**Kick-off: automated stacker crane for Euro pallets**

Our rack customers are filling their stores by forklift and running out of floor. They need a stacker crane that stores and fetches pallets on its own, in aisles of 30 to 120 m.

**Load:** Euro pallet to EN 13698-1, 1,200 × 800 mm, entered from its short side; 1,000 kg; up to 2.0 m high with the pallet.

**Fixed by the racks**
- Clear aisle 1,700 mm, with single-deep racks on both sides.
- Stored pallets centred 1,450 mm from the aisle's middle.
- Pallet undersides from 1.0 to 10.5 m above the floor.
- One floor rail, 46E4 (head 65 mm, height 145 mm).
- Upper rail: 100 mm square tube carried by the racks, its centre 14,360 mm above the floor.

**Performance**
- Travel 180 m/min, lift 60 m/min, load handling into the rack 60 m/min.
- Acceleration along the aisle 0.4 m/s² with full load.
- Sway at the top level no more than 10 mm after a normal stop.

**Limits**
- No more than 5.5 m of aisle length, as every metre costs pallet places.
- Empty mass up to 9.5 t.

**Duty and surroundings:** two shifts, indoors, 5 to 40 °C, dry cardboard dust. The aisle supplies 400 V three-phase.

**Safety:** EN 528. A loaded carriage must be caught if its suspension fails. Service staff must reach the lifting drive and the top of the crane, and stand there behind guard rails at least 1,100 mm high (EN ISO 14122-3).

**Business:** 20 cranes a year. Factory cost aim €120,000 each, without the racks. Processes and suppliers are open.

# The design

## What a tonne at full reach does

The payload weighs 9.81 kN. At 1,450 mm it tips the crane sideways with 14.2 kN m, and the extended fork stages add about 2. The two rails are 14.2 m apart, so each sees about 1.1 kN sideways; I count on 1.2. Carriage and fork are estimated at 1,430 kg, so the lift holds (1,430 + 1,000) × 9.81 = 23.8 kN. The loaded crane is estimated at 8.8 t.

## One mast, one rope, one driven wheel

| Choice | Alternative | Why it loses |
|---|---|---|
| One mast, carriage cantilevered in front | Two masts of half the depth | About 1.2 t more plate and guide rail, out of 1.7 t of mass margin |
| Rope in two falls | One fall | 23.8 kN in the rope instead of 11.9, and twice the drum torque |
| Cabinet above the rear wheel | Cabinet on the floor behind it | Lengthwise it makes the crane 5.76 m long, over the limit; crosswise it still adds 0.25 m |
| Two moving fork stages | One moving stage, 1,400 long | At 1,450 it has left its guides |
| Flangeless wheels with side rollers | Flanged wheels | Flanges rub on the rail; rollers also set the play |

The cost aim also decides for one mast: two would double the mast sections to weld and the splices to fit.

## A mast sized by sway

The mast is a welded box, 1,000 × 420 mm, with 8 mm walls. Braking at 0.4 m/s² puts 0.97 kN at 12 m and 1.3 kN along the mast. With I = 2.9 × 10⁹ mm⁴ it bends 1.5 mm, or 3 mm with the rebound. A box 500 deep has a fifth of that I and sways about 16 mm, which fails. A bolted, dowelled splice at 6,290 mm keeps each section below 8 m, guide rails included.

## Lifting the carriage, and catching it

The hoist sits on the mast's back. Its rope crosses the head, drops 400 mm in front of the mast and returns to a fixed end. Lifting there, the payload loads the guides with 9.81 × 0.67 = 6.6 kN m; lifting at the mast's face it would be 10.5.

Twelve steel rollers grip two 40 × 60 guide rails. The fork's 16 kN m grows by 23.8 × 0.084 = 2 when it reaches away from the rope, which pulls 84 mm off centre. Side rollers 1,270 mm apart take it: about 14 kN on each of two.

The 12 mm rope runs on a 300 mm drum (25 rope diameters) and 500 mm sheaves. The full lift needs 22 m of rope, 23 turns; the 410 mm drum has 29 grooves.

If the rope fails, a governor trips at 1.25 m/s and two safety gears grip the guide rails. They brake with 2 × 18 = 36 kN, which slows the loaded carriage at (36 − 23.8)/2.43 = 5 m/s².

## A fork that fits the pallet

Each tine is 180 × 65 mm, in an opening of 227.5 × 100. A rack drives the middle stage; leaf chains move the tine twice as far. Two idlers per rack keep one in mesh on either side of the aisle. Each stage has 740 mm to its stops, so the tine has 1,480.

At full reach, half the payload on one tine gives 4.9 × 1,352/564 = 11.8 kN on the outer fixed rollers, 13.6 with the stages' weight. Four rollers are meant to share it. The outermost are set 0.1 mm lower, because the stage bends.

## Force needed and force available

| Axis | Needed | Rated | Drive |
|---|---|---|---|
| Travel | 8.8 t × 0.4 + 1 % rolling drag = 4.4 kN | 4.75 kN | 15 kW, 10.2:1, wheel 400 |
| Lift | 23.8 kN, and to start at 0.3 m/s² 0.7 for the load and about 1.9 for the motor's rotor | 27 kN | 30 kW, 11.4:1 |
| Fork, at the racks | 2 × 1,080 kg × (0.5 + 0.2 drag) = 1.5 kN | 2.7 kN | 1.5 kW, 24:1, slip clutch |

The driven wheel carries about 50 kN. At a friction of 0.14 it grips with 7 kN, so the travel motor's 9 kN peak would spin it; the inverter's torque limit has still to be set, to hold the pull to 5.5 kN. On the rail head's 45 mm flat the contact pressure is about 450 MPa, which suits 42CrMo4. Each axle runs in two 22216 spherical roller bearings.

## Twenty a year, so no tooling

| Pieces | Material | Process | What it asks of the shape |
|---|---|---|---|
| Base, mast, head, carriage | S355 | Laser, drill, weld | Flat plates, open access for welding |
| Guide rails | Bright-drawn S355 | Saw, butt-weld | Stock section, joints dressed flush |
| Wheels, axles | 42CrMo4 | Turn, cut keyways | Shoulders for the bearings |
| Aisle guide rollers | PA6 on C45 hubs | Turn | A steel seat for the bearing |
| Middle fork stages | Wear steel, 450 HB | Mill | Open tracks with ramped mouths |
| Tines | S355, 12 mm | Laser, fold | Inside radius 15 |
| Gears, racks | C45 | Turn or mill, cut teeth | One module, 4 |
| Drum | S355 | Turn | Plain groove, within a 300 mm swing |
| Cabinets, guards | DC01, galvanised sheet | Laser, fold | Mostly 2 mm sheet |
| Railings | S235 tube | Saw, weld | Square cuts |
| Load frames | 6063 profile | Saw, drill | Bolted corners |

Gearmotors, bearings, sheaves, safety gears, governor, buffers, ladder and electrical devices are bought, except one relay board.

## Power and signals

Collectors on the base feed a cable that rises inside the mast to the cabinet. A seven-pole conductor rail on the mast feeds the carriage, so no cable trails through 11 m of lift. The carriage's own enclosure holds the fork inverter and the remote inputs. Four stop buttons remove the torque and close all brakes. Against dust, bearings are sealed, guide rails have felt wipers and doors have gaskets.

## Putting it up and looking after it

1. Lay the floor rail; set the base on it with its wheel blocks.
2. Bolt on both mast sections and dowel the splice.
3. Lower the complete carriage over the guide rails, then fit the head.
4. Add governor weight, hoist, cabinet tower, braced arm and top platform.
5. Reeve the ropes, wire up, test brakes and limits.

The drum leaves through slots in its cheeks once its guard, gearmotor and housings are off. Wheel-block ends and lids are bolted for access to the wheels.

## Check against the brief

| Target | Verdict |
|---|---|
| 1,000 kg | Sized for it; load test to come |
| Load 2.0 m high | Met: 2.29 m under the load frame. Height sensors look across at 1.93 and 2.11 m, so the controller takes the upper one as the limit; as that lets loads over 2.0 m pass, the lower one must be moved up to 2.0 m and made the limit |
| Aisle 1,700 | Met: 1,576 over the overhang-sensor plates |
| Reach 1,450 | Met on both sides, 30 to spare, with the pallet centred on the tines; the model shows it 100 mm off their middle |
| Levels 1.0 to 10.5 m | Met: undersides from 0.79 to 11.79 m |
| Both rails | Met: rollers set to 0.1 play |
| Aisles of 30 to 120 m | To be tested; the range finder reaches 120 m |
| 180, 60 and 60 m/min | Met within 0.1: 179.9, 60.8 and 59.9 at rated motor speed, which the inverters can exceed |
| 0.4 m/s² | Met by calculation, on estimated mass: at the 5.5 kN torque limit, (5.5 − 0.9)/8.8 = 0.52 |
| Sway 10 mm | To be tested: mast alone 3; base and rollers add |
| Length 5.5 m | Met: 4.81 m |
| Mass 9.5 t | Estimated 7.8 t; to be weighed |
| 400 V supply | Met: 400 V three-phase drives, 55 + 29 + 3.4 = 87 A at rated load on 100 A fuses |
| Two shifts, 5 to 40 °C, dust | To be tested |
| Catching the carriage | Sized for it; drop test to come |
| Access to hoist and head | **Missed:** the ladder passes the decks at a gap of about 0.2 m and leaves 0.21 m to the top platform's corner post; past the drum's bearing to the gearmotor there is 0.18 m. Before anyone uses them, the top deck and the cabinet floor must be extended to the ladder, that post set back to leave the half metre that a person needs, and the hoist platform entered from the cabinet floor, through a hatch behind the drum; the step across is then to be tested |
| EN 528 | To be assessed |
| Guard rails 1,100 | **Missed:** 1,095 above the 5 mm decks and 1,085 at the gate; the hoist platform is open beside its gearmotor and toward the mast, the cabinet floor is open toward the ladder, and the top platform has a 250 mm gap beside the mast |
| €120,000, 20 a year | Not costed; single mast and hoist, flat plate and stock drives serve it |

The railing must be corrected before anyone uses the platforms: raised by 20 mm, and its openings closed with rails and toe boards, a gate between the ladder and the cabinet floor, and a removable bay beside the gearmotor. That bay's end post has still to be worked out, as the gearmotor's torque lug reaches past the platform's corner and needs a free way out.

Three other weak spots remain. The outermost fixed fork rollers may carry up to 6.6 kN each at full reach, an estimate still to be tested. The end welds of the carriage's upper cross tube need yearly inspection; as people work below the carriage, the joint must also be strengthened before release, and its fatigue life worked out for two shifts. The square safety shaft has only 0.1 mm of play in its cams, so some will need fitting by hand. The aisle's end buffers remain to be added, on stops of their own, before any crane runs in an aisle: 8.8 t at 3 m/s brings 40 kJ, too much for the plain rail stops. The model has none of these changes yet: it still shows the ladder, platforms and railing with the faults listed above, the height sensors at 1.93 and 2.11 m, the cross tube's joint not strengthened, and no end buffers in the aisle. The aisle's conductor rail, its cams for the limit switches and the range finder's reflector aren't drawn either.

design.py (build123d, millimetres) builds the pieces and their assembly, and ends with product, the parts list, where each made piece names the folder of its shop programs. Its other words: bodies: what moves as one, the first standing still; joins: how the copies of a body hold; joints: a tree, each at 0 in the pose drawn; stops: copies that meet at the end of a range; couples: gears, screws, belts and cables; springs: their two ends; cables: drawn only; order: each copy with the way it comes from, and how far; show: about six seconds of the product at work; stands: false if it is held, hung or bolted down; mounted: what a wall, door or bench holds; carries: the load of its use; yearly: how many are made in a year; spec: the ratings, loads, sizes and flows of such a product; drives: what moves each axis; tools: tool points with their payload. Part 1 of 7:

FILE: design.py
"""Single-mast pallet stacker crane: travel along X, lift along Z, telescopic fork along Y."""
import math
from collections import namedtuple

from build123d import *


def grid(xs, ys):
    return [(x, y) for x in xs for y in ys]


def square(side):
    return grid((-side / 2, side / 2), (-side / 2, side / 2))


def polar(radius, degrees):
    return radius * math.cos(math.radians(degrees)), radius * math.sin(math.radians(degrees))


def circle_of(count, pcd):
    return [polar(pcd / 2, 360 * k / count) for k in range(count)]


# ---- Sizes

X, Y, Z = Vector(1, 0, 0), Vector(0, 1, 0), Vector(0, 0, 1)
SIDES = (-1, 1)
CLEAR = {3: 3.2, 4: 4.5, 6: 6.6, 8: 9, 10: 11, 12: 13.5, 14: 16, 16: 17.5, 20: 22, 24: 26}  # ISO 273 clearance holes
PITCH = {3: 0.5, 4: 0.7, 6: 1, 8: 1.25, 10: 1.5, 12: 1.75, 14: 2, 16: 2, 20: 2.5, 22: 1.5, 24: 3, 32: 1.5, 40: 1.5}
BUTTON_HEAD = {3: (5.7, 2), 4: (7.6, 2.5), 6: (10.5, 4), 8: (14, 5), 10: (17.5, 6)}  # diameter, key
HEXAGON = {6: (10, 4, 5.2), 8: (13, 5.3, 6.8), 10: (16, 6.4, 8.4), 12: (18, 7.5, 10.8), 14: (21, 8.8, 12.8), 16: (24, 10, 14.8), 20: (30, 12.5, 18), 24: (36, 15, 21.5)}  # flats, head, nut
TAPPING_PILOT, TAPPING_CLEAR, CLINCH_HOLE = 3.8, 5.5, 8.7
STEEL_GRIP, PLASTIC_GRIP = 0.02, 0.1  # by which a bearing is larger than its seat, and a hub, before it is knurled, than its tread
PLAY, GUIDE_PLAY = 0.1, 0.4  # between a roller and an aisle rail, and a guide rail of the mast
Key = namedtuple("Key", "width height length shaft hub")  # DIN 6885, with the depths of its two keyways
WHEEL_KEY, DRIVE_KEY = Key(28, 16, 70, 10, 6.4), Key(20, 12, 160, 7.5, 4.9)
FORK_KEY, PINION_KEY = Key(8, 7, 90, 4, 3.3), Key(8, 7, 50, 4, 3.3)
Bearing = namedtuple("Bearing", "bore outside width race")
AXLE_BEARING = Bearing(80, 140, 33, 110)  # 22216
ROLLER_BEARING = Bearing(35, 72, 27, 52)  # 3207
SHEAVE_BEARING = Bearing(60, 110, 22, 84)  # 6212
FORK_SHAFT_D, UNIT_BOLTS, UNIT_FLANGE_T, UNIT_COLLAR = 30, [(-58.5, 0), (58.5, 0)], 14, (39.7, 35.5)  # flanged bearing unit UCFL206
Circlip = namedtuple("Circlip", "groove outside thickness")  # DIN 471; its groove is 0.1 wider
PIN_CLIP, ECCENTRIC_CLIP, TRACK_CLIP = Circlip(23.9, 30, 1.2), Circlip(33, 42, 1.5), Circlip(11.5, 16, 1)

# Guide rollers, each on an eccentric bush that sets its play
RAIL_ROLLER_D, HEAD_ROLLER_D, SIDE_ROLLER_D, FACE_ROLLER_D = 150, 205, 200, 125
ROLLER_W, HEAD_ROLLER_W, ROLLER_GAP, HEAD_ROLLER_DISH = 40, 60, 9, 160
ROLLER_HUB_D, TREAD_LIP = 86, 2  # a PA6 tread sits on a steel hub, whose knurl keeps its hold when the tread is warm and damp
COLLAR_D, COLLAR_H, THROW, ROLLER_HOLE = 48, 14, 1.5, 20.5

# Bearing housings of both wheels and the drum
HOUSING_SQUARE, HOUSING_CORNERS, HOUSING_BOLTS, HOUSING_T = 230, 296, 180, 25
SPIGOT_D, BOSS_D, BOSS_TOP, BEARING_Z = 180, 210, 50, 5
SEAL_BORE, SEAL_D, SEAL_W = 95, 125, 12
COVER_T, COVER_PCD, COVER_SEAL_D = 10, 180, 100
DRIVE_END_D = 70

# Brake gearmotors: output along Y, motor along Z; the lug takes the torque through a rubber bush, whose two collars are each half as thick as its bolt
Gearmotor = namedtuple("Gearmotor", "bore key hub length width back front below above offset motor top lug bolt")
TRAVEL_DRIVE = Gearmotor(DRIVE_END_D, DRIVE_KEY, 95, 260, 220, 160, 150, 160, 330, 0, 260, 980, (330, 0, 225), 20)
HOIST_DRIVE = Gearmotor(DRIVE_END_D, DRIVE_KEY, 115, 330, 290, 210, 290, 200, 350, 65, 350, 1240, (400, 75, 0), 20)
FORK_DRIVE = Gearmotor(FORK_SHAFT_D, FORK_KEY, 45, 130, 110, 75, 75, 75, 150, 0, 160, 500, (120, 0, 0), 12)
LUG_T = 40

# Aisle: one length of each rail
RAIL_START, RAIL_LENGTH = -2530, 6000
RAIL_H, RAIL_HEAD, RAIL_FOOT, RAIL_TOE = 145, 65, 135, 12  # EN 13674 46E4
SOLE_T = 25
RAIL_TOP = SOLE_T + RAIL_H
END_SOLES, SOLES, JOINT_SOLE = (RAIL_START + 55, RAIL_START + RAIL_LENGTH - 55), (-2250, 3190), -1905
PACKERS, PACKER_STUDS, HOOK_REACH = [-1270 + 640 * k for k in range(7)], [(-65, 120), (65, 120)], 15
END_SOLE_STUDS, SOLE_STUDS, JOINT_SOLE_STUDS = grid((-45, 45), (-105, 105)), [(-60, -115), (60, 115)], grid((-80, 80), (-145, 145))
CLIP_Y, CLIP_H, ANCHOR_L, STUD_TOP, RAIL_STOP_T = 92.5, 22, (230, 150), 50, 20
TOP_RAIL_START, TOP_RAIL_LENGTH, TOP_RAIL_SIZE, TOP_RAIL_Z = -1290, 2760, 100, 14360

# Base beam
BASE_REAR, BASE_FRONT, BASE_BOTTOM, BASE_TOP = -1260, 2290, 90, 330
BASE_HALF, BASE_TOP_T, WEB_Y, WEB_T, CHORD_Y, CHORD_T = 230, 25, 110, 15, 200, 20
END_T, END_HALF, KNEE_TOP, KNEE_FOOT, KNEE_HEAD = 25, 200, 620, 140, 45
END_BOLTS = grid((-168, 168), range(150, 551, 100))
JACK_SCREWS = [(END_T / 2, y) for y in (-140, 0, 140)]
BELLY_Z, BELLY_T = 190, 10
BASE_RIBS = (-490, 490, 950, 1420, 1900)
OUTRIGGERS = (-600, 1420)
HAND_HOLE_X, SUPPLY_HOLE, SUPPLY_HOLE_D, RISER = -782, (-830, 250), 60, (-380, 0)
BUFFER_X, BUFFER_FOOT_T, BUFFER_STOOL_H, BUFFER_FLANGE_T, BUFFER_H = 760, 12, 57, 16, 70
BUFFER_D, BUFFER_L, BUFFER_STROKE, BUFFER_HOLE = 64, 198, 100, 70  # the hydraulic buffer's body hangs in the base beam
BUFFER_BOLTS, BUFFER_SCREWS = [(0, -95), (0, 95)], square(70)

# Wheel blocks, about their axles, with X pointing away from the base
WHEEL_D, WHEEL_W, WHEEL_BORE, WHEEL_EDGE = 400, 80, 100, 2
AXLE_Z = RAIL_TOP + WHEEL_D / 2
BLOCK_HALF, BLOCK_Y, BLOCK_T, BLOCK_BOTTOM, BLOCK_TOP, BLOCK_LID_T, BLOCK_END_T = 240, 130, 25, -170, 210, 20, 20
DRIVE_X, IDLER_X = BASE_REAR - BLOCK_HALF, BASE_FRONT + BLOCK_HALF
RAIL_ROLLER = (110, RAIL_HEAD / 2 + PLAY + RAIL_ROLLER_D / 2)
SWEEPER_T, SWEEPER_BOLTS = 20, [(30, -135), (70, -135)]
BLOCK_END_BOLTS, BLOCK_LID_SCREWS, BLOCK_WALLS = (-80, 100, 170), range(-166, 187, 88), [s * (BLOCK_Y - BLOCK_T / 2) for s in SIDES]
THRUST_BAR_T, THRUST_BAR_BOLTS, JACK_BAR_X, JACK_BAR_BOLTS = 20, [(-96, 150), (96, 150)], 175, (-80, 80)
# A whole aisle is 30 to 120 m long, with hydraulic buffers, switch cams, a reflector and a conductor rail: one rail length
TRAVEL = (RAIL_START - DRIVE_X + BLOCK_HALF + SWEEPER_T, RAIL_START + RAIL_LENGTH - IDLER_X - BLOCK_HALF - SWEEPER_T)
DUCT_X, DUCT_BOLTS = -1520, [(-85, 0), (85, 0)]
AXLE_SHOULDER, AXLE_END, AXLE_NECK = BLOCK_Y + BEARING_Z, 170, 200
TRAVEL_DRIVE_Y = AXLE_NECK + TRAVEL_DRIVE.length / 2
TORQUE_BOLT = (DRIVE_X + TRAVEL_DRIVE.lug[0], TRAVEL_DRIVE_Y)
TORQUE_Z, TORQUE_T, TORQUE_FOOT = AXLE_Z + TRAVEL_DRIVE.lug[2] + (LUG_T + TRAVEL_DRIVE.bolt) / 2, 20, [(-1020, -150), (-950, -150)]
TORQUE_POST, TORQUE_POST_WALL = (-985, 165), 10
TORQUE_POST_BOLTS = [(TORQUE_POST[0] + s * 65, TORQUE_POST[1]) for s in SIDES]

# Aisle collectors and limit switches beside the base
PICKUP_Y, PICKUP_Z, PICKUP_START, PICKUP_END = -300, 265, -1180, -400
PICKUPS, PICKUP_STUBS = (-1030, -640), (-1090, -730)
STUB_L, SWITCH_POST_X, SWITCH_POST, SWITCH_PLATE_T = -PICKUP_Y - 20 - WEB_Y - WEB_T, PICKUP_END + 20, (70, 470), 5
BASE_SWITCHES = [(PICKUP_Y - 20 - STUB_L - SWITCH_PLATE_T, 90), (PICKUP_Y - 20, 400)]
SWITCH_SCREWS = [(0, -45), (0, 45)]

# Mast
MAST_X, MAST_Y = 500, 210  # half its section
MAST_WALL = 8
SPLICE_Z, MAST_TOP = 6290, 13420
LOWER, UPPER = (BASE_TOP, SPLICE_Z), (SPLICE_Z, MAST_TOP)
FLANGE_T, FLANGE_X = 25, 590
FLANGE_BOLTS = grid((-545, 545), range(-180, 181, 60))
SPLICE_DOWELS = [(-572, 150), (572, -150)]  # reamed through both flanges with the guide rails in line
SLEEVE_H = 71
ACCESS_D, ACCESS_X = 240, (-247, 208)
ACCESS_Z = [2210 + 1270 * k for k in range(3)] + [7865 + 1292 * k for k in range(5)]
HATCHES = grid(ACCESS_X, (6000, 6540)) + [(ACCESS_X[0], 590)]
HATCH_SCREWS = [spot for spot in grid((-110, 0, 110), (-125, 0, 125)) if any(spot)]
DIAPHRAGMS = (1400, 2850, 4100, 5450, 7200, 8500, 9800, 11100, 12400)
GUIDE_W, GUIDE_H, GUIDE_BOTTOM, GUIDE_TOP = 40, 60, 50, 14230
GUIDE_X, GUIDE_Y = MAST_X - GUIDE_W, MAST_Y + GUIDE_H
PAD, PAD_T, PAD_BOLTS, PAD_HOLE, FOOT_T = 200, 25, square(150), 54, 15
LIFTING_LUGS, MAST_CLEAT = (1005, 6795, 13150), (-90, 6630)

# Conductor rail, ladder, shelf and tray on the mast
CONDUCTOR_X, CONDUCTOR_W, CONDUCTOR_Y, CONDUCTOR_T, CONDUCTOR_Z = ACCESS_X[0], 172, 250, 30, (380, 13140)
POLES = range(-72, 73, 24)
HANGERS = [790 + 622 * k for k in range(20)] + [13050]
HANGER_SCREWS = grid((CONDUCTOR_X - 150, CONDUCTOR_X + 150), HANGERS)
LADDER_X, LADDER_Y, LADDER_Z, STILE_TOP, RUNG_PITCH, RUNGS = (-480, -40), 450, 267, 13740, 280, 47
LADDER_BRACKETS = (470, 2850, 5590, 8760, 11250, 12950, 13240)
REST_STEPS = (6620, 12500)
SHELF_Z, SHELF_L, SHELF_HALF = 7590, 550, 190
SHELF_SCREWS = [(-120, SHELF_Z - 50), (120, SHELF_Z - 50)]
TRAY_Z, TRAY_L, TRAY_HALF, TRAY_H = 1480, 260, 230, 245
TRAY_RAIL_Y, TRAY_RAIL_Z, TRAY_RAIL_T, TRAY_RAIL_SCREWS = 120, (1130, 2130), 25, (1180, 2080)
FEED_HOLE, RANGE_FINDER, RANGE_FINDER_PORT = (CONDUCTOR_X, 410), (150, 2210), (150, 2300)
MAGNET_Y, MAGNETS = -177, (1660, 11480)
FLOOR_BUTTON, FLOOR_BUTTON_PORT = (150, 1250), (150, 1340)  # beside the foot of the ladder

LIFT = (-6080, 4920)  # from buffer to buffer; below it, the carriage has room for the lower buffer's whole stroke
POST_X, POST_Y, POST_TOP, CARRIAGE_T = (640, 834), (320, 440), 8125, 10
BED_TOP, BED_ROOT, BED_TIP, BED_END, BED_STRIP_T = 6550, 6330, 6450, 2000, 20
BED_Y, STRIP_W = sum(POST_Y) / 2, POST_Y[1] - POST_Y[0] - 2 * CARRIAGE_T
BED_CORNER_R, BED_FOLD_X, BED_FOLD_R = 25, POST_X[1] + 5, 25
POST_CAP_L = BED_TOP - BED_STRIP_T - BED_ROOT - CARRIAGE_T  # the same plate stands in each bed beam as a rib under the post's front strip
BED_HOLES = [(80, 760, 6480), (115, 1092, 6460), (105, 1342, 6468), (80, 1600, 6480)]
CROSS_TUBES = [(BUFFER_X, 6650), (720, 8000)]
BED_TIES, BED_TIE_T = (1210, 1880), 25
LANE_Z = BED_TOP - BED_TIE_T - 15  # the cables pass under the ties, beside the base beam
POST_RIB, POST_RIB_T, POST_BOSS, POCKET_END_T = (725, 770, 6670, 7320), 8, (780, 8060), 8
DECK_SCREWS = grid((880, 1260), (-BED_Y, BED_Y))
TOP_BUFFER_X, TOP_BUFFER_PAD = CROSS_TUBES[1][0], (0, CROSS_TUBES[1][1] + 50 + LIFT[1] + BUFFER_H)
# Toward each end, one switch passes the magnet and slows the lift; the other stops it just short of the buffer
OVERRUN, SWITCH_BAR_T = 20, 10
LIFT_SWITCHES = (MAGNETS[1] - LIFT[1] + OVERRUN, MAGNETS[0] - LIFT[0] - OVERRUN)
SWITCH_BAR_X = BUFFER_X - 50 - SWITCH_BAR_T

# Roller plates, about the middle of their rollers
ROLLERS_Z, SIDE_ROLLER_Z, FACE_ROLLER_Z = 7255, 635, 325
ROLLER_PLATE_X, ROLLER_PLATE_T, ROLLER_PLATE_Y = 600, 20, (300, 450)
CHEEK_T = 25
CHEEK_Y = ROLLER_PLATE_Y[0] - CHEEK_T
FACE_ROLLERS = (GUIDE_X - GUIDE_PLAY - FACE_ROLLER_D / 2, MAST_X + GUIDE_PLAY + FACE_ROLLER_D / 2)
SIDE_ROLLER_Y = GUIDE_Y + GUIDE_PLAY + SIDE_ROLLER_D / 2
ROLLER_PLATE_BOLTS = grid((350, 410), (-795, -475, 475, 795)) + [(410, -120), (410, 80)]
WIPER_Z, WIPER_BOLTS = -940, [(445, 0), (575, 0)]
COLLECTOR_Z, COLLECTOR_ARM_Y, COLLECTOR_SCREWS = 6985, 425, grid((-80, 80), (-120, 120))
JUNCTION_X, JUNCTION_SCREWS = 140, [(0, -90), (0, 90)]
SENSOR_ARM_Z, SENSOR_ARM_END, HEIGHT_READER_X = 7440, -90, -30

# Safety gear. The rope link's weight keeps the cams off the rails until the governor holds its rope. Each cam then meets its rail
# at 4.7 degrees, pulls itself in, draws its floating block until the shoe bears, and turns on against the shoe's springs to its stop
SAFETY_X, SAFETY_SHAFT, JAW_GAP, SHOE_GIVE = 620, 25, 2, 2
CAM_R, CAM_THROW, CAM_Y, CAM_JOURNAL, CAM_HUB, CAM_TOOTH_ANGLE, CAM_POCKET_ANGLE = SAFETY_X - MAST_X - JAW_GAP, 10, (240, GUIDE_Y), 50, 70, 2, 50
CAM_GRIP, CAM_END = (math.degrees(math.asin((2 * JAW_GAP + give) / CAM_THROW)) for give in (0, SHOE_GIVE))
SAFETY_BLOCK_X, SAFETY_BLOCK_Y, SAFETY_BLOCK_HALF, THROAT_X = (385, 665), (222, 308), 112, (440, 510)
SHOE_Y, SHOE_STACKS, SHOE_STACK_D, SHOE_STACK_X = 248, (-55, 0, 55), 40, 400
WINDOW_HALF, WINDOW_END, BRIDGE_W, REST_PIN = 90, 690, 20, (SAFETY_BLOCK_X[0] - 6, -106)
SPRING_D, SPRING_WIRE, SPRING_COILS, SPRING_FITTED, SPRING_FREE = 16, 2.5, 9, 40, 50
SPRING_Y, TIE_BAR_T, TIE_BAR_BOLTS = CHEEK_Y + CHEEK_T / 2, 10, grid((-SHOE_Y, SHOE_Y), (50, 90))
LEVER_Y, LEVER_T, LINK_ENDS = SAFETY_BLOCK_Y[1] + 0.5, 10, (-200, 360)

# Ropes and sheaves
ROPE_D, SHEAVE_R, SHEAVE_RIM, SPACER_W = 12, 250, 262, 16
SHEAVE_WEB, GROOVE_R, GROOVE_ANGLE = (170, 430, 40), 6.4, 50  # DIN 15061
ROPE_KEEPER_D, BOW_T = 16, 10
ROPE_KEEPER_R = SHEAVE_RIM + ROPE_D / 3 + ROPE_KEEPER_D / 2
POCKET_KEEPERS, HEAD_KEEPERS = ([polar(ROPE_KEEPER_R, a) for a in angles] for angles in ((195, 235, 305, 345), (8, 42, 80)))
HUB_W, SHEAVE_SEAT = 2 * SHEAVE_BEARING.width + SPACER_W, SHEAVE_BEARING.outside - STEEL_GRIP
FALL_X, SHEAVE_Y = 900, 166
CARRIAGE_SHEAVE = (SHEAVE_Y - SHEAVE_R, 7230)
ANCHOR_Y = SHEAVE_Y - 2 * SHEAVE_R
PIN_HOLE, KEEPER_T, KEEPER_SCREWS = 60.3, 8, [(-40, 50), (40, 50)]
POCKET_Y, POCKET_Z, POCKET_BACK_T, POCKET_FRONT_T = 390, (6970, 7330), 20, 12
POCKET_W = HUB_W + 2 * SPACER_W
GUARD_Z, GUARD_H = 7615, 560
GUARD_SCREWS = [(790, GUARD_Z + z) for z in (-245, 0, 245)]
GOVERNOR_X, GOVERNOR_Y, GOVERNOR_R = 155, -360, 100
LINK_X = GOVERNOR_X + GOVERNOR_R

# Telescopic fork
FORK_X, TINE_PITCH, FORK_L, STROKE, RESERVE = 1570, 370, 1400, 1450, 30
TINES = (FORK_X - TINE_PITCH / 2, FORK_X + TINE_PITCH / 2)
TINE_TOP, TINE_W, TINE_H, TINE_T = 6970, 180, 65, 12
TRACK_Z, TRACK_ROLLER_D, TRACK_ROLLER_W = 6925, 32, 15
TRACK_PIN_GRIP, TRACK_PIN_END = TRACK_ROLLER_W + 0.1, 17  # the pins end below the faces of the guide pads
TRACK_H, TRACK_PIN_D, TRACK_PIN_SINK, RAMP = TRACK_ROLLER_D + 0.3, 12, 15.6, (63, 5, 20)  # the ramps in the tracks' mouths: cutter, start, run for a rise of 1
MIDDLE_W, MIDDLE_H, MIDDLE_EDGE, PULLEY_SLOT_L, PAD_H = 150, 52, 3, 68, 17.6
SPINE_GAP, SPINE_T = 22, 12
SPINE_HALF = SPINE_GAP / 2 + SPINE_T
INNER_TRACK, OUTER_TRACK, NECK_HALF, REBATE_HALF = SPINE_HALF + 18, TINE_W / 2 - TINE_T - 18, SPINE_HALF + 1, SPINE_HALF + 9
# At full reach four fixed rollers of each tine share 13.6 kN, at 750 MPa on a track of 450 HB; the outermost lie 0.1 lower, as the stage bends
FIXED_ROLLERS, TINE_ROLLERS = ([(s * y, -0.1 * (y == row[-1])) for s in SIDES for y in row] for row in ((80, 116, 370, 644, 680), (80, 370, 680)))
GUIDE_PADS = (-610, -150, 0, 150, 610)  # the middle one leads the end of a stage past the inner rollers
MODULE, TEETH, GEAR_W, BACKLASH, IDLER_ANGLE = 4, 40, 18, 0.3, 45
GEAR_D, RACK_H, RACK_L = MODULE * TEETH, 25, 1396
RACK_LINE = TRACK_H / 2 - RACK_H + MODULE  # from the middle of the track, negative as it lies below
MIDDLE_OUT = 57.5 * math.pi * MODULE
STAGE = [MIDDLE_OUT + s * (STROKE + RESERVE) / 2 for s in SIDES]  # each stage on the one below, to full reach on both sides
RACK_SCREWS = range(-625, 626, 250)
IDLER_Y, IDLER_DROP = polar(GEAR_D, IDLER_ANGLE)
IDLER_Z = TRACK_Z + RACK_LINE - GEAR_D / 2
PINION_Z = IDLER_Z - IDLER_DROP
CHAIN_X, PULLEY_Y, PULLEY_D, PULLEY_SLOT, CHAIN_END = (INNER_TRACK + OUTER_TRACK) / 2, 665, 42, 10, 650
CHAIN_W, CHAIN_H, CHAIN_PIN, CHAIN_GROOVE = 8.5, 11, 4.5, (CHAIN_X, 12, (MIDDLE_H - PULLEY_D) / 2)  # leaf chain ISO 4347 LL0822, which breaks at 18 kN
ADJUSTER_Y, ADJUSTER_Z, ADJUSTER_L, ADJUSTER_LUG_T = 650, TRACK_Z - 39, 80, 10
FORK_STOP_T, FORK_STOP_Y, FORK_STOP_SCREWS = 10, (STROKE + RESERVE - FORK_L) / 2, grid([CHAIN_X], (-11, 11))
FORK_FOOT_T, FORK_FOOT_BOLTS, SPACER_BOLTS = 15, [(-52, 0), (52, 0)], grid((-28, 28), (6610, 6720))
SPINE_BOLTS = [(s * BED_Y + y, z) for s in SIDES for y, z in SPACER_BOLTS]
SPACER_DOWEL_Z, FORK_DRIVE_X, ENCODER_COLLAR = 6665, 2110, 52
GEAR_HUB_D, GEAR_HUB_W, PINION_HUB_END, PINION_KEY_X, PINION_SCREW_X, IDLER_GRIP = 50, SPINE_GAP - 1, -45, -17, -34, 2 * SPINE_HALF + 2.2
STEADY_X = FORK_DRIVE_X - 125 - TINES[1]  # from the middle of the second tine
INDUCTIVE_W, INDUCTIVE_FACE = 12, 11  # the centre sensor stands within the tine's width, out of the way of the pallet's runners
CENTRE_SENSOR, TAB_T = ((TINE_W - INDUCTIVE_W) / 2 - 1, 0, 6854), 6  # it sees a tab under the tine only while that is home
FORK_SHAFT = (TINES[0] - 54, FORK_DRIVE_X + FORK_DRIVE.length / 2)
CENTRE_COVER_Z, COVER_LEG_SCREWS = 6850, [(-22, 0), (22, 0)]
PALLET_L, PALLET_W, PALLET_H, BOARD_T = 1200, 800, 144, 22  # EN 13698-1

# Load frames, of 45 x 45 slotted profile
PROFILE = 45
FRAME_X, FRAME_Y, FRAME_BOTTOM, FRAME_TOP = 2285, 615, 6780, 9220
INNER_POST_X, INNER_POST_Z = POST_X[1] - PROFILE / 2, 7500
INNER_POST_BOLTS = [(INNER_POST_X, 7560), (INNER_POST_X, 8040)]
FOOT_BAR_Z, TOP_BAR_Z = FRAME_BOTTOM + PROFILE / 2, FRAME_TOP - PROFILE / 2
MOTOR_COVER_Z, MOTOR_COVER_HALF, BAR_SCREWS = 7030, 520, (-400, 400)
BOX_X, BOX_Z, BOX_SIZE = 2100, 7255, (1000, 400, 800)
CROSS_BARS = (MOTOR_COVER_Z - PROFILE / 2, BOX_Z - PROFILE / 2, BOX_Z + BOX_SIZE[2] + PROFILE / 2, 8590)
GUSSET_SCREWS = [(0, 40), (0, 85), (85, 0)]
GUSSETS = [(FOOT_BAR_Z, 1), (TOP_BAR_Z, -1)]
BRACKET_SCREW, BRACKET_T, REFLECTOR_X, REFLECTOR_T = 45, 8, 1510, 12
REFLECTOR_SCREWS = [(REFLECTOR_X + s * 150, FRAME_Y) for s in SIDES]
PHOTOCELLS = (8800, 8980)  # they look across both load openings, for the load's height
BIN_PHOTOCELL_Z, LOAD_PHOTOCELL, OVERHANG_PHOTOCELL = 6785, (-305, 7000), (1920, 730)  # into the rack, at the pallet, and up past its ends
OVERHANG_SCREWS = [(OVERHANG_PHOTOCELL[0] + s * 25, FRAME_Y) for s in SIDES]

# Mast head
HEAD_Y, HEAD_T, HEAD_BACK, HEAD_NOSE, HEAD_TOP, HEAD_LID_T = (-205, SHEAVE_Y - HUB_W / 2 - SPACER_W), 12, -520, 840, 14210, 25
HEAD_FOOT_X, HEAD_KNEE, NOSE_BOTTOM = 290, 13710, 13815
HEAD_SHEAVES, HEAD_SHEAVE_Z = (-405, FALL_X - SHEAVE_R), 13920
HEAD_ROLLER_Y, SEAT_H = TOP_RAIL_SIZE / 2 + PLAY + HEAD_ROLLER_D / 2, 80
SEAT_FOOT_T, SEAT_BOLTS = 20, grid((-145, 145), (-25, 25))
HEAD_ROLLERS = [(-335, -1), (-335, 1), (455, -1), (660, 1)]
RAIL_CATCHES, CATCH_Y, CATCH_BOLTS = [(95, -1), (385, 1)], 60, [(-30, 45), (30, 45)]
HEAD_BUTTON, HEAD_ANGLE, ANGLE_SCREWS = (-245, 13770), (-100, 13630), [(0, 25), (150, 25)]
HEAD_HOLES, LID_HOLE = (-45, 235), (780, -100)
SOCKET_BOTTOM, LOAD_CELL_H = 13550, 50

# Governor and its tension weight
GOVERNOR_Z, GOVERNOR_BOLTS = 13770, [(-125, 0), (125, 0)]
TENSION_Z, TENSION_PLATE_T = 610, 10
TENSION_GUIDE_H, TENSION_BUSH_L, TENSION_PLAY = 43, 17, 2  # the painted plate floats between the guides and the bushes' flanges
TENSION_PLATE_Y = -MAST_Y - TENSION_GUIDE_H - TENSION_PLAY / 2
TENSION_OVERHANG = 24
TENSION_AXLE_L = TENSION_PLATE_Y - TENSION_PLATE_T - GOVERNOR_Y + TENSION_OVERHANG
TENSION_GUIDE_Z, TENSION_PINS, TENSION_PIN_D = 560, [(0, -80), (0, 220)], 24
# A new rope is made off with the weight at the top of its slots, which take up 0.65 % of stretch; it stands as on a rope that has bedded in.
# Just above the bottom, the plate's tab leaves the slack-rope sensor, which stops the lift
TENSION_SLOT, SLACK_SENSOR, SLACK_PORT = (-15, 70), (75, 590), (75, 700)
WEIGHTS, WEIGHT_BOLTS, TENSION_STAYS = (100, 295), [(-120, 0), (120, 0)], [(-62, 435), (62, 435)]
HOOD_Z, HOOD_SCREWS = 785, [(-35, 745), (35, 745)]

# Braced arm
ARM_Z, ARM_H, ARM_PAD, ARM_JOINT_X, ARM_END_X, ARM_TWIN_X = 8230, 160, (400, 345), -960, -1840, -1350
ARM_BOLTS = grid((-30, 60, 150), (-130, 130))
BRACE_Y, BRACE_Z, BRACE_ANGLE, BRACE_END_X, TWIN_Y = -110, 8885, 25, -1600, 90

# Hoist
DRUM_X, DRUM_Y, DRUM_Z = -1115, 155, 5745
DRUM_R, DRUM_D, DRUM_BORE = 150, 297, 249  # the lathe swings 300
DRUM_L, GROOVE_PITCH, GROOVE_ROOT, DRUM_FLANGE_D, DRUM_FLANGE_T = 410, 14, 7, 375, 20
HOIST_HALF = DRUM_L / 2 + DRUM_FLANGE_T + 25 + BLOCK_T
DRUM_NECK = HOIST_HALF + AXLE_NECK - BLOCK_Y
HOIST_DRIVE_Y = DRUM_Y - DRUM_NECK - HOIST_DRIVE.length / 2
HOIST_BAR_Z, HOIST_BAR_T, HOIST_BAR_L = 295, 80, 500
HOIST_BOLTS = grid((-50, 70, 190), (-HOIST_BAR_Z, HOIST_BAR_Z))
HOIST_BACK_X = -MAST_X - HOIST_BAR_T - BLOCK_T
HOIST_TORQUE_Y = HOIST_DRIVE_Y + HOIST_DRIVE.lug[1] + (LUG_T + HOIST_DRIVE.bolt) / 2
DRUM_GUARD_X, DRUM_GUARD_SCREWS, BATTEN_SCREWS, HOIST_WALLS = -293, (-165, 165), (-99, -33, 33, 99), [s * (HOIST_HALF - BLOCK_T / 2) for s in SIDES]
WOUND_TURNS, FIRST_GROOVE = 16, 13
ROPE_CLAMPS, ROPE_CLAMP_R, ROPE_TAIL_R, CLAMPED_ROPE = (290, 320), 132, 158, ROPE_D - 2

# Platforms and cabinet cage, by the middles of their 40 x 40 posts
BAR, RAILING_H, TOE_H, DECK_T, BEAM, BEAM_END = 40, 1100, 100, 3, 100, -1590
TOP_PLATFORM_X, TOP_PLATFORM_Y, TOP_PLATFORM_Z = (-1610, -665), 630, 12580
TOP_JOISTS, TOP_GATE_Y, TOP_SIDE_POST_Y, ROPE_HOLE = (-1500, -1215, -930, TOP_PLATFORM_X[1]), 215, -480, (-790, 170)
TOP_RAILS, GATE_BAR, GATE_HINGES = (0, 370, 740), 20, (110, 630)  # rails and hinges count down from the handrail
GATE_AXIS_Y = TOP_PLATFORM_Y - BAR / 2 - GATE_BAR / 2
GATE_STILES = (GATE_AXIS_Y - GATE_BAR, TOP_GATE_Y + BAR / 2 + 25 + GATE_BAR / 2)  # 25 for the fingers at the post
TOP_DECK_SCREWS = grid(TOP_JOISTS, (-400, 400))
TOWER_X, TOWER_Y, HOIST_PLATFORM_Z, FLOOR_Z, FLOOR_BAR_H = (-1975, -725), (-655, 695), 5295, 2580, 80
TOWER_JOISTS, BAY = (-1880, -1340, -800), 590
TOP_BEAM_Z, HOIST_BEAM_Z, FLOOR_BEAM_Z = TOP_PLATFORM_Z - BAR - BEAM / 2, HOIST_PLATFORM_Z - BAR - BEAM / 2, FLOOR_Z - FLOOR_BAR_H - BEAM / 2
STRUT_Z, STRUT_ANGLE = 11545, 55
STOP_BUTTON_Z, HOIST_BUTTON_Z = 3900, 6250
RAILING_STRAPS = (5783, 6280)
HOIST_DECK_SCREWS, FLOOR_SCREWS = grid(TOWER_JOISTS[::2], (-520, 560)), grid(TOWER_JOISTS[::2], (-30, 600))
DUCT_PORTS = [(0, 2300), (0, 800)]
MESH_W, MESH_H, MESH_PITCH, MESH_HOLE = 865, 1005, 45, 30
MESH_Z, MESH_SCREWS = [FLOOR_Z + 10 + MESH_H * (k + 0.5) for k in range(2)], (-440, 0, 440)
CABLE_TRAY_Z, TRAY_STRAPS = 2400, (-1900, -920)

# Cabinet
CABINET_X, CABINET_Y, CABINET_Z, CABINET_SIZE = -1340, -650, 2830, (1200, 500, 2000)
SHEET_T, LID_T, LIP, PLINTH_H, MOUNT_H, MOUNT_PAD_T, PANEL_Y = 2, 4, 40, 200, 40, 10, 30
MOUNTS = grid(TOWER_JOISTS[::2], (CABINET_Y + 45, CABINET_Y + CABINET_SIZE[1] - 45))
ROOF_TIES, ROOF_TIE_Y = (-1885, -800), -600
ROOF_NUTS = [(x - CABINET_X, ROOF_TIE_Y - CABINET_Y) for x in ROOF_TIES]
FLOOR_GLANDS, MAINS_GLAND, ROOF_GLAND, HOIST_GLAND = [(-300, 330), (-180, 330), (180, 330), (300, 330)], (420, 330), (130, 420), (-55, 295)
GLAND, POWER_GLAND = 32, 40
DOOR_T, DOOR_EDGE, DOOR_END, GASKET_T, GASKET_SQUEEZED, HINGE_REACH, HINGE_STOP = 22, 22, 18, 4.5, 3, 10, 22
LOCK_X, LOCK_D, GRILLE_D, GRILLE_Z = 65, 22, 150, 160
Device = namedtuple("Device", "width height depth")
DEVICES = {"Hoist inverter": Device(280, 520, 280), "Travel inverter": Device(200, 460, 260), "Line filter": Device(120, 330, 160), "Main switch": Device(140, 200, 130),
           "Safety controller": Device(260, 130, 130), "Power supply": Device(90, 125, 125), "Brake contactor": Device(55, 90, 100),
           "Fork inverter": Device(110, 260, 170), "Remote input unit": Device(200, 110, 80), "Braking resistor": Device(220, 700, 160), "Earth block": Device(80, 50, 50),
           **dict.fromkeys(("Supply breaker", "Travel breaker", "Mast rail breaker"), Device(54, 90, 70))}
MAIN_SWITCH, HANDLE_SCREWS, DOOR_STUD, DOOR_STUD_L = (420, 500), [(-38, 0), (38, 0)], (70, 380), 12  # the stud counts from the hinged side
CABINET_DEVICES = [("Hoist inverter", 50, 1550), ("Travel inverter", -250, 1550), ("Line filter", 420, 950), ("Main switch", *MAIN_SWITCH),
                   ("Safety controller", -350, 950), ("Power supply", -100, 950), ("Supply breaker", 300, 1750), ("Travel breaker", 380, 1750),
                   ("Mast rail breaker", 460, 1750), ("Earth block", 220, 500), *[("Brake contactor", x, 950) for x in range(80, 291, 70)]]
BOX_DEVICES = [("Fork inverter", -250, 500), ("Remote input unit", 250, 550), ("Power supply", 20, 550), ("Earth block", -360, 480)]
RESISTOR_AT, FAN_AT, FAN_D, FAN_DEPTH, FAN_SCREWS = (370, 1300), (345, 560), 200, 70, square(210)
GROMMET_HOLE = 25
BOARD_SIZE, BOARD_SCREWS, BOARD_AT = (120, 80, 1.6), grid((-54, 54), (-34, 34)), (0, 280)
BOARD_TERMINALS = [(40, -30), (20, -30), (-15, -30), (-38, -30)]
BOX_GLANDS = [(-330, 100), (260, 300), (-400, 300), (400, 300), (330, 300)]
COVER_PORT = (BOX_X + BOX_GLANDS[0][1], -BOX_GLANDS[0][0])
HEXAGON_STANDOFF_MALE_M = 3  # both threads, major diameter
HEXAGON_STANDOFF_MALE_PITCH = 0.5  # thread pitch
HEXAGON_STANDOFF_MALE_L = 10  # length of the hexagon, the height that it gives
HEXAGON_STANDOFF_MALE_STUD = 6  # stud length
HEXAGON_STANDOFF_MALE_AF = 5.5  # width across flats
HEXAGON_STANDOFF_MALE_DEPTH = 6  # female thread depth


# ---- Features

def slab(x0, x1, y0, y1, z0, z1, mode=Mode.ADD):
    with Locations((x0, y0, z0)):
        Box(x1 - x0, y1 - y0, z1 - z0, align=Align.MIN, mode=mode)


def outline(points, plane=Plane.XY):
    """A sketch through corners (x, y), or (x, y, radius) where they are rounded."""
    if sum(a[0] * b[1] - a[1] * b[0] for a, b in zip(points, points[1:] + points[:1])) < 0:
        points = points[::-1]
    with BuildSketch(plane) as sketch:
        Polygon(*[p[:2] for p in points], align=None)
        for x, y, radius in (p for p in points if len(p) > 2 and p[2]):
            fillet(sketch.vertices().sort_by_distance((x, y, 0))[0], radius)
    return sketch.sketch


def prism(points, length, plane=Plane.XY, mode=Mode.ADD):
    extrude(outline(points, plane), length, dir=plane.z_dir, mode=mode)


def rod(d, z0, z1, spots=((0, 0),), plane=Plane.XY, mode=Mode.ADD):
    with BuildSketch(plane.offset(z0)) as sketch:
        with Locations(*spots):
            Circle(d / 2)
    extrude(sketch.sketch, z1 - z0, dir=plane.z_dir, mode=mode)


def holes(d, spots=((0, 0),), z0=-700, z1=700, plane=Plane.XY):
    rod(d, z0, z1, spots, plane, Mode.SUBTRACT)


def spun(profile, mode=Mode.ADD):
    """A body of revolution about Z through (diameter, z), or (diameter, z, radius)."""
    revolve(outline([(p[0] / 2, *p[1:]) for p in profile], Plane.XZ), Axis.Z, mode=mode)


def rect(x0, x1, y0, y1, radius=0):
    return [(x0, y0, radius), (x1, y0, radius), (x1, y1, radius), (x0, y1, radius)]


def centred(width, height, radius=0):
    return rect(-width / 2, width / 2, -height / 2, height / 2, radius)


def about_y(half):
    """An outline from its right half."""
    return half + [(-p[0], *p[1:]) for p in half[::-1]]


def about_x(half):
    """An outline from its upper half."""
    return half + [(p[0], -p[1], *p[2:]) for p in half[::-1]]


def tube(width, height, wall, length, mitres=(0, 0)):
    """EN 10219 hollow section along Z; a mitre leans that end across the width."""
    lean = [math.tan(math.radians(m)) * width for m in mitres]
    over = max(map(abs, lean))
    prism(centred(width, height, 2 * wall), length + 2 * over, Plane.XY.offset(-over))
    prism(centred(width - 2 * wall, height - 2 * wall, wall), length + 2 * over, Plane.XY.offset(-over), Mode.SUBTRACT)
    if over:
        prism([(-width, -lean[0]), (width, lean[0]), (width, length + lean[1]), (-width, length - lean[1])], 2 * height, Plane.XZ.offset(-height), Mode.INTERSECT)


def folded(line, thickness, radius, length, plane=Plane.XY):
    """Bent sheet: one face follows the line, the metal lies to its left, and each bend has that inside radius."""
    ways = [(Vector(b) - Vector(a)).normalized() for a, b in zip(line, line[1:])]
    near, far = [], []
    for point, before, after in zip(line, ways[:1] + ways, ways + ways[-1:]):
        turn = before.cross(after).Z
        inner, outer = (radius, radius + thickness) if abs(turn) > 1e-6 else (0, 0)
        other = Vector(point) + Z.cross(before + after) * (thickness / (1 + before.dot(after)))
        near.append((*point, outer if turn > 0 else inner))
        far.append((other.X, other.Y, inner if turn > 0 else outer))
    prism(near + far[::-1], length, plane)


def key_seat(key, shaft_d, z):
    """A keyway with round ends in the +X side of a shaft along Z."""
    with BuildSketch(Plane.YZ.offset(shaft_d / 2 - key.shaft)) as sketch:
        with Locations((0, z)):
            SlotOverall(key.length, key.width, rotation=90)
    extrude(sketch.sketch, key.height, mode=Mode.SUBTRACT)


def key_slot(key, bore, z0, z1):
    slab(0, bore / 2 + key.hub, -key.width / 2, key.width / 2, z0, z1, Mode.SUBTRACT)


def clip_groove(clip, z):
    spun(rect(clip.groove, clip.outside, z, z + clip.thickness + 0.1), Mode.SUBTRACT)


def hexagon(flats):
    return circle_of(6, flats / math.cos(math.radians(30)))


def hexagon_head(flats, height):
    prism(hexagon(flats), height)
    spun([(0, 0), (flats - 0.2, 0), (flats + height - 0.2, height / 2), (flats - 0.2, height), (0, height)], Mode.INTERSECT)


def shank(d, length):
    spun([(0, 0), (d, 0), (d, 0.6 - length), (d - 1.2, -length), (0, -length)])


def ring(bore, outside, z0, z1, edge=0.5):
    spun([(bore + 2 * edge, z0), (outside - 2 * edge, z0), (outside, z0 + edge), (outside, z1 - edge),
          (outside - 2 * edge, z1), (bore + 2 * edge, z1), (bore, z1 - edge), (bore, z0 + edge)])


# ---- Standard parts; bolts are of class 8.8 and socket screws of 10.9, and all go in with threadlocker

def make_bolt(d, length):
    with BuildPart() as p:
        hexagon_head(*HEXAGON[d][:2])
        shank(d, length)
    return p.part


def make_nut(d):
    with BuildPart() as p:
        hexagon_head(HEXAGON[d][0], HEXAGON[d][2])
        holes(d)
    return p.part


def make_screw(d, length):
    head, key = BUTTON_HEAD[d]
    with BuildPart() as p:
        spun([(0, 0), (head, 0), (head, 0.1 * d), (0.8 * head, 0.35 * d), (1.2 * key, 0.55 * d), (0, 0.55 * d)])
        prism(hexagon(key), d, Plane.XY.offset(0.2 * d), Mode.SUBTRACT)
        shank(d, length)
    return p.part


def make_tapping_screw():
    with BuildPart() as p:
        spun([(0, -13), (1, -13), (4.8, -9.2), (4.8, 0), (9.1, 0), (9.1, 2.3), (6.1, 4), (0, 4)])
    return p.part


def make_clinch_nut():
    with BuildPart() as p:
        spun([(6, -0.9), (CLINCH_HOLE, -0.9), (CLINCH_HOLE, 0), (11, 0), (11, 4), (6, 4)])
    return p.part


def make_roller_bolt():
    with BuildPart() as p:
        hexagon_head(27, 18)
        spun([(0, 0), (43, 0), (43, 3), (26, 6), (0, 6)])
        shank(20, 60)
    return p.part


def make_key(key):
    with BuildPart() as p:
        with BuildSketch():
            SlotOverall(key.length, key.width)
        extrude(amount=key.height)
    return p.part


def make_pinion_key():
    with BuildPart() as p:
        prism(centred(PINION_KEY.length, PINION_KEY.width), PINION_KEY.height)
    return p.part


def make_inner_ring(size):
    with BuildPart() as p:
        ring(size.bore, size.race, 0, size.width)
        ring(size.race - 2, size.race + 6, size.width / 4, size.width * 3 / 4)  # the rolling elements
    return p.part


def make_outer_ring(size):
    with BuildPart() as p:
        ring(size.race + 0.1, size.outside, 0, size.width)
        holes(size.race + 6.1, z0=size.width / 4 - 0.05, z1=size.width * 3 / 4 + 0.05)
    return p.part


def make_seal(bore, outside, width):
    with BuildPart() as p:
        spun([(bore + 4, 0), (outside, 0), (outside, width), (outside - 5, width), (outside - 5, 3), (bore + 7, 3), (bore + 7, width - 1), (bore, width - 1), (bore, width - 4)])
    return p.part


def make_roller_circlip():
    with BuildPart() as p:
        rod(75, 0, 2.5)
        holes(63, [(0, -0.5)])
        slab(-5, 5, -40, 0, 0, 2.5, Mode.SUBTRACT)
    return p.part


def make_shaft_circlip(clip):
    with BuildPart() as p:
        rod(clip.outside, 0, clip.thickness)
        holes(clip.groove)
        slab(-clip.thickness, clip.thickness, -clip.outside, 0, 0, clip.thickness, Mode.SUBTRACT)
    return p.part


def make_set_screw():
    with BuildPart() as p:
        shank(6, 6)
        prism(hexagon(3), 3, Plane.XY.offset(-2.3), Mode.SUBTRACT)
    return p.part


def make_plain_bush(bore, outside, length):
    with BuildPart() as p:
        ring(bore, outside, 0, length, 0.3)
    return p.part


# ---- Guide rollers

def make_roller(d, z0=ROLLER_GAP, edge=3):
    z1, seat, clip = ROLLER_GAP + ROLLER_W, ROLLER_BEARING.outside - STEEL_GRIP, COLLAR_H + ROLLER_BEARING.width
    with BuildPart() as p:
        spun([(seat - 10, z0), (d - 2 * edge, z0), (d, z0 + edge), (d, z1 - edge), (d - 2 * edge, z1), (seat + 2, z1), (seat, z1 - 1), (seat, COLLAR_H), (seat - 10, COLLAR_H)])
        holes(75, z0=clip, z1=clip + 2.65)  # DIN 472 groove
    return p.part


def make_roller_hub():
    return make_roller(ROLLER_HUB_D, ROLLER_GAP + TREAD_LIP, 1)


def make_tread(d, width):
    z0, z1, seat, mouth = ROLLER_GAP, ROLLER_GAP + width, ROLLER_HUB_D - PLASTIC_GRIP, ROLLER_GAP + ROLLER_W
    dish = [(HEAD_ROLLER_DISH, z1), (HEAD_ROLLER_DISH - 40, mouth)] * (z1 > mouth)
    with BuildPart() as p:
        spun([(seat - 10, z0), (d - 6, z0), (d, z0 + 3), (d, z1 - 3), (d - 6, z1), *dish, (seat + 2, mouth), (seat, mouth - 1), (seat, z0 + TREAD_LIP), (seat - 10, z0 + TREAD_LIP)])
    return p.part


def make_eccentric(tapped):
    """A bush that is bolted through from the front, or a tapped pin that is bolted from behind its plate."""
    seat, clip = ROLLER_BEARING.bore + 0.01, COLLAR_H + ROLLER_BEARING.width
    top = clip + (6 if tapped else -0.5)
    with BuildPart() as p:
        spun([(0, 0), (COLLAR_D - 1, 0), (COLLAR_D, 0.5), (COLLAR_D, COLLAR_H), (seat, COLLAR_H), (seat, top - 1), (seat - 1, top), (0, top)])
        holes(20 if tapped else ROLLER_HOLE, [(THROW, 0)])
        for angle in range(15, 360, 60):  # for a tommy bar, which passes under the roller
            holes(6, [(0, ROLLER_GAP / 2)], 16, COLLAR_D, Plane.YZ.rotated((0, 0, angle)))
        if tapped:
            clip_groove(ECCENTRIC_CLIP, clip)
    return p.part


# ---- Bearing housings

def make_bearing_housing():
    seat, spigot = AXLE_BEARING.outside, SPIGOT_D - 0.1
    with BuildPart() as p:
        spun([(SEAL_D + 2, -HOUSING_T), (spigot - 2, -HOUSING_T), (spigot, 1 - HOUSING_T), (spigot, 0), (HOUSING_CORNERS, 0), (HOUSING_CORNERS, HOUSING_T), (BOSS_D, HOUSING_T),
              (BOSS_D, BOSS_TOP), (seat + 2, BOSS_TOP), (seat, BOSS_TOP - 1), (seat, BEARING_Z), (SEAL_D, BEARING_Z), (SEAL_D, 1 - HOUSING_T)])
        prism(centred(HOUSING_SQUARE, HOUSING_SQUARE), 100, Plane.XY.offset(-HOUSING_T), Mode.INTERSECT)
        holes(CLEAR[16], square(HOUSING_BOLTS))
        holes(8, circle_of(4, COVER_PCD), BOSS_TOP - 24)
    return p.part

def make_bearing_cover(shaft_passes):
    spigot, end_float = AXLE_BEARING.outside - 0.2, 0 if shaft_passes else 1  # the bearing next to the drive locates the shaft
    reach = BEARING_Z + AXLE_BEARING.width + end_float - BOSS_TOP
    with BuildPart() as p:
        spun([(0, -3), (SEAL_D, -3), (SEAL_D, reach), (spigot - 2, reach), (spigot, reach + 1), (spigot, 0), (BOSS_D, 0), (BOSS_D, COVER_T - 2), (BOSS_D - 4, COVER_T), (0, COVER_T)])
        holes(CLEAR[8], circle_of(4, COVER_PCD))
        if shaft_passes:
            holes(AXLE_BEARING.bore + 6)
            holes(COVER_SEAL_D, z0=0)
    return p.part


def make_shaft_end_plate():
    with BuildPart() as p:
        rod(110, 0, 12)
        holes(CLEAR[20])
    return p.part


# ---- Brake gearmotors

def motor_levels(size):
    """Heights of the motor's rear shield, of the brake's top and of the encoder's top."""
    return [size.above + round((size.top - size.above) * share) for share in (0.66, 0.8, 0.9)]


def terminal_levels(size):
    """Heights of the terminal box's underside, and of the leads to brake and encoder."""
    shield, brake, encoder = motor_levels(size)
    return round((size.above + 2 * shield) / 3 - size.motor / 4), brake - 15, brake + 15


def make_gearbox(size):
    half, wall, neck = size.width / 2, size.width / 10, round(0.75 * size.above)
    lug_x, lug_y, lug_z = size.lug
    with BuildPart() as p:
        prism([(-size.back, -size.below, 2 * wall), (size.front, -size.below, wall), (size.front, neck, wall), (-size.back / 2, neck, wall), (-size.back, neck / 3, 2 * wall)], size.width, Plane.XZ.offset(-half))
        rod(2.2 * size.hub, 4 - size.length / 2, size.length / 2 - 4, plane=Plane.XZ)
        rod(wall, -half - 6, half + 6, circle_of(8, 2.7 * size.hub), Plane.XZ)
        rod(0.8 * size.motor, neck - wall, size.above - wall, [(size.offset, 0)])
        rod(size.motor, size.above - wall, size.above, [(size.offset, 0)])
        if lug_z:
            slab(size.front - wall, lug_x + 40, -40, 40, lug_z - LUG_T / 2, lug_z + LUG_T / 2)
            holes(2.2 * size.bolt, [(lug_x, 0)])
            with Locations((size.offset, 0, neck - wall)), PolarLocations(0.4 * size.motor, 16):
                Box(12, 8, size.above - neck, align=(Align.CENTER, Align.CENTER, Align.MIN))  # ribs of the motor adapter
        else:
            prism(about_x([(size.front - wall, size.below / 2), (lug_x + 2 * size.bolt, 2 * size.bolt, size.bolt)]), LUG_T, Plane.XZ.offset(-lug_y - LUG_T / 2))
            holes(2.2 * size.bolt, [(lug_x, 0)], plane=Plane.XZ)
        holes(1.7 * size.below, z0=wall - half, z1=half - wall, plane=Plane.XZ)  # oil room
        holes(size.hub + 0.2, plane=Plane.XZ)
        holes(size.motor / 5, [(size.offset, 0)], size.hub / 2)
    return p.part


def make_gearbox_output(size):
    face = size.motor / 12 + 1
    with BuildPart() as p:
        ring(size.bore, size.hub, -size.length / 2, size.length / 2, 1)
        ring(size.hub - 4, 1.6 * size.below, face, face + size.width / 7)  # crown wheel
        ring(size.hub - 4, size.hub + 12, -0.4 * size.width + 0.05, 0.4 * size.width - 0.05)
        key_slot(size.key, size.bore, -size.length, size.length)
    return p.part


def make_torque_bush(size):
    end = (LUG_T + size.bolt) / 2
    with BuildPart() as p:  # rubber, and the steel sleeve and washers that the bolt clamps, as one
        spun(about_x([(size.bolt + 0.5, end), (3.5 * size.bolt, end), (3.5 * size.bolt, LUG_T / 2), (2.2 * size.bolt, LUG_T / 2)]))
    return p.part


def make_motor_stator(size):
    d, z0, z1 = size.motor, size.above, motor_levels(size)[0]
    with BuildPart() as p:
        spun([(0, z0), (d, z0), (d, z0 + 15), (d - 24, z0 + 20), (d - 24, z0 + 35), (d - 8, z0 + 45), (d - 8, z1), (0, z1)])
        prism(rect(-d / 2 - d / 3, -d / 3, -d / 4, d / 4, 8), d / 2, Plane.XY.offset(terminal_levels(size)[0]))  # terminal box
        with BuildSketch(Plane.YZ.offset(6 - d / 2 - d / 3)):  # the seam of its lid
            with Locations((0, terminal_levels(size)[0] + d / 4)):
                Rectangle(d, d)
                Rectangle(d / 2 - 4, d / 2 - 4, mode=Mode.SUBTRACT)
        extrude(amount=1.5, mode=Mode.SUBTRACT)
        holes(d / 2 + 2, z0=z0 + 30, z1=z1 - 30)
        holes(d / 6 + 0.1, z1=size.top)
    return p.part


def make_motor_rotor(size):
    shield, brake, encoder = motor_levels(size)
    with BuildPart() as p:
        rod(size.motor / 6, size.hub / 2 + 10, encoder - 5)
        rod(size.motor / 2, size.above + 30.1, shield - 30.1)
        rod(0.6 * size.motor, shield + 8, shield + 18)  # brake disc
    return p.part


def make_motor_brake(size):
    shield, brake, _ = motor_levels(size)
    with BuildPart() as p:
        ring(size.motor / 5, 0.75 * size.motor, shield, brake, 2)
        holes(0.63 * size.motor, z0=shield + 7.7, z1=shield + 18.3)
    return p.part


def make_motor_encoder(size):
    _, brake, encoder = motor_levels(size)
    with BuildPart() as p:
        rod(0.35 * size.motor, brake, encoder)
        holes(size.motor / 6 + 1, z1=encoder - 4)
    return p.part


def make_motor_cowl(size, crown, lever):
    d, z0, eave = size.motor, motor_levels(size)[0] - 20, size.top - size.motor / 7
    with BuildPart() as p:
        spun([(0, z0), (d, z0), (d, eave, d / 12), (crown * d, size.top), (0, size.top)])
        if lever:
            rod(12, d / 4, d / 2 + lever, [(0, eave - 200), (0, eave - 250)], Plane.YZ.rotated((0, 0, 135)))  # the brake's hand release
            spun([(0, eave), (0.84 * d, eave), (0.84 * d, eave + 45), (crown * d, size.top + 40), (0, size.top + 40)])  # the encoder's hood
        spun([(0, z0), (d - 8, z0), (d - 8, eave - 4, d / 12 - 4), (crown * d - 6, size.top - 4), (0, size.top - 4)], Mode.SUBTRACT)
        holes(12, [(0, z) for z in terminal_levels(size)[1:]], z1=0, plane=Plane.YZ)
    return p.part


# ---- Aisle

def make_floor_rail():
    with BuildPart() as p:
        prism(about_y([(RAIL_FOOT / 2, 0), (RAIL_FOOT / 2, RAIL_TOE), (45, RAIL_TOE), (7, 26, 10), (7, 98, 8), (RAIL_HEAD / 2, 106), (RAIL_HEAD / 2, RAIL_H, 10)]), RAIL_LENGTH)
    return p.part


def make_sole_plate(length, width, studs, clips):
    with BuildPart() as p:
        prism(centred(length, width, 5), SOLE_T)
        holes(CLEAR[16], studs)
        if clips:
            holes(16, [(0, -CLIP_Y), (0, CLIP_Y)])
    return p.part


def make_rail_end_stop():
    with BuildPart() as p:
        prism(about_y([(85, 0), (85, 45), (60, 80, 8)]), RAIL_STOP_T)
    return p.part


def make_rail_packer():
    with BuildPart() as p:
        prism(rect(-90, 90, -90, 150, 5), SOLE_T)
        holes(CLEAR[16], PACKER_STUDS)
        holes(16, [(0, CLIP_Y)])
    return p.part


def make_rail_hook():
    heel = -RAIL_FOOT / 2
    with BuildPart() as p:
        prism([(heel, 0), (heel, RAIL_TOE), (heel + HOOK_REACH, RAIL_TOE), (heel + HOOK_REACH, 28, 3), (heel - 18, 28, 8), (heel - 18, 0)], SOLE_T)
    return p.part


def make_rail_clip():
    heel = RAIL_FOOT / 2 - CLIP_Y
    with BuildPart() as p:
        prism([(heel, 0), (25, 0), (25, CLIP_H, 5), (heel - 20, CLIP_H, 5), (heel - 20, RAIL_TOE), (heel, RAIL_TOE)], 80, Plane.YZ.offset(-40))
        holes(CLEAR[16])
    return p.part


def make_anchor_stud(length):
    with BuildPart() as p:
        shank(16, length)
    return p.part


def make_top_rail():
    with BuildPart() as p:
        tube(TOP_RAIL_SIZE, TOP_RAIL_SIZE, 5, TOP_RAIL_LENGTH)
    return p.part


# ---- Base beam

def make_base_top():
    x0, x1, waist = BASE_REAR + KNEE_FOOT, BASE_FRONT - KNEE_FOOT, WEB_Y + WEB_T
    notch = [(GUIDE_X - 10, BASE_HALF), (GUIDE_X - 10, MAST_Y - 5), (MAST_X + 10, MAST_Y - 5), (MAST_X + 10, BASE_HALF)]
    with BuildPart() as p:
        prism(about_x([(x0, waist), (x0 + 70, BASE_HALF), *notch, (x1 - 110, BASE_HALF), (x1, waist)]), BASE_TOP_T)
        holes(100, [(HAND_HOLE_X, 0), RISER])
        holes(24, FLANGE_BOLTS)
        holes(16, TORQUE_FOOT + TORQUE_POST_BOLTS + [(2060, -150), (2060, 150)])  # the last two take lifting eyes
        holes(12, [(BUFFER_X, y) for _, y in BUFFER_BOLTS])
        holes(BUFFER_HOLE, [(BUFFER_X, 0)])
    return p.part


def make_base_web():
    end = [(END_T, BASE_BOTTOM + CHORD_T), (END_T, KNEE_TOP), (KNEE_HEAD, KNEE_TOP), (KNEE_FOOT, BASE_TOP), (KNEE_FOOT, BASE_TOP - BASE_TOP_T)]
    with BuildPart() as p:
        prism([(BASE_FRONT - x, z) for x, z in end] + [(BASE_REAR + x, z) for x, z in end[::-1]], WEB_T)
        holes(SUPPLY_HOLE_D, [SUPPLY_HOLE])
    return p.part


def make_base_rib():
    with BuildPart() as p:
        slab(-WEB_Y, WEB_Y, BELLY_Z + BELLY_T, BASE_TOP - BASE_TOP_T, 0, 8)
        holes(SUPPLY_HOLE_D, [(0, SUPPLY_HOLE[1])])
    return p.part


def make_base_belly():
    with BuildPart() as p:
        slab(BASE_REAR + END_T, BASE_FRONT - END_T, -WEB_Y, WEB_Y, 0, BELLY_T)
    return p.part


def make_base_chord():
    feet = [corner for x in OUTRIGGERS for corner in ((x - 210, CHORD_Y), (x - 20, 465), (x + 25, 465), (x + 80, CHORD_Y))]
    with BuildPart() as p:
        prism([(BASE_REAR + END_T, WEB_Y - 15), (BASE_REAR + END_T, CHORD_Y), *feet, (BASE_FRONT - END_T, CHORD_Y), (BASE_FRONT - END_T, WEB_Y - 15)], CHORD_T)
    return p.part


def make_outrigger_rib():
    root, z0, z1 = WEB_Y + WEB_T, BASE_BOTTOM + CHORD_T, BASE_TOP - BASE_TOP_T
    with BuildPart() as p:
        prism([(root, z0), (460, z0), (460, z0 + 35), (260, 215, 40), (BASE_HALF - 5, z1), (root, z1)], WEB_T)
    return p.part


def make_knee_plate():
    with BuildPart() as p:
        slab(0, 300, -WEB_Y, WEB_Y, 0, 12)
    return p.part


def make_end_flange(top):
    with BuildPart() as p:
        prism(about_y([(60, RAIL_TOP + 15, 15), (60, BASE_BOTTOM), (END_HALF, BASE_BOTTOM), (END_HALF, top)]), END_T)
        holes(CLEAR[20], END_BOLTS)
    return p.part


def make_jack_plate():
    with BuildPart() as p:
        prism(rect(-KNEE_HEAD, 38, -END_HALF, END_HALF, 5), 20)
        holes(16, JACK_SCREWS)
    return p.part


def make_buffer_foot():
    with BuildPart() as p:
        prism(centred(130, 240, 8), BUFFER_FOOT_T)
        holes(CLEAR[12], BUFFER_BOLTS)
        holes(BUFFER_HOLE)
    return p.part


def make_buffer_stool():
    with BuildPart() as p:
        prism(centred(100, 100, 5), BUFFER_STOOL_H - BUFFER_FOOT_T)
        holes(BUFFER_HOLE)
        holes(10, BUFFER_SCREWS, z0=BUFFER_STOOL_H - BUFFER_FOOT_T - 25)
    return p.part
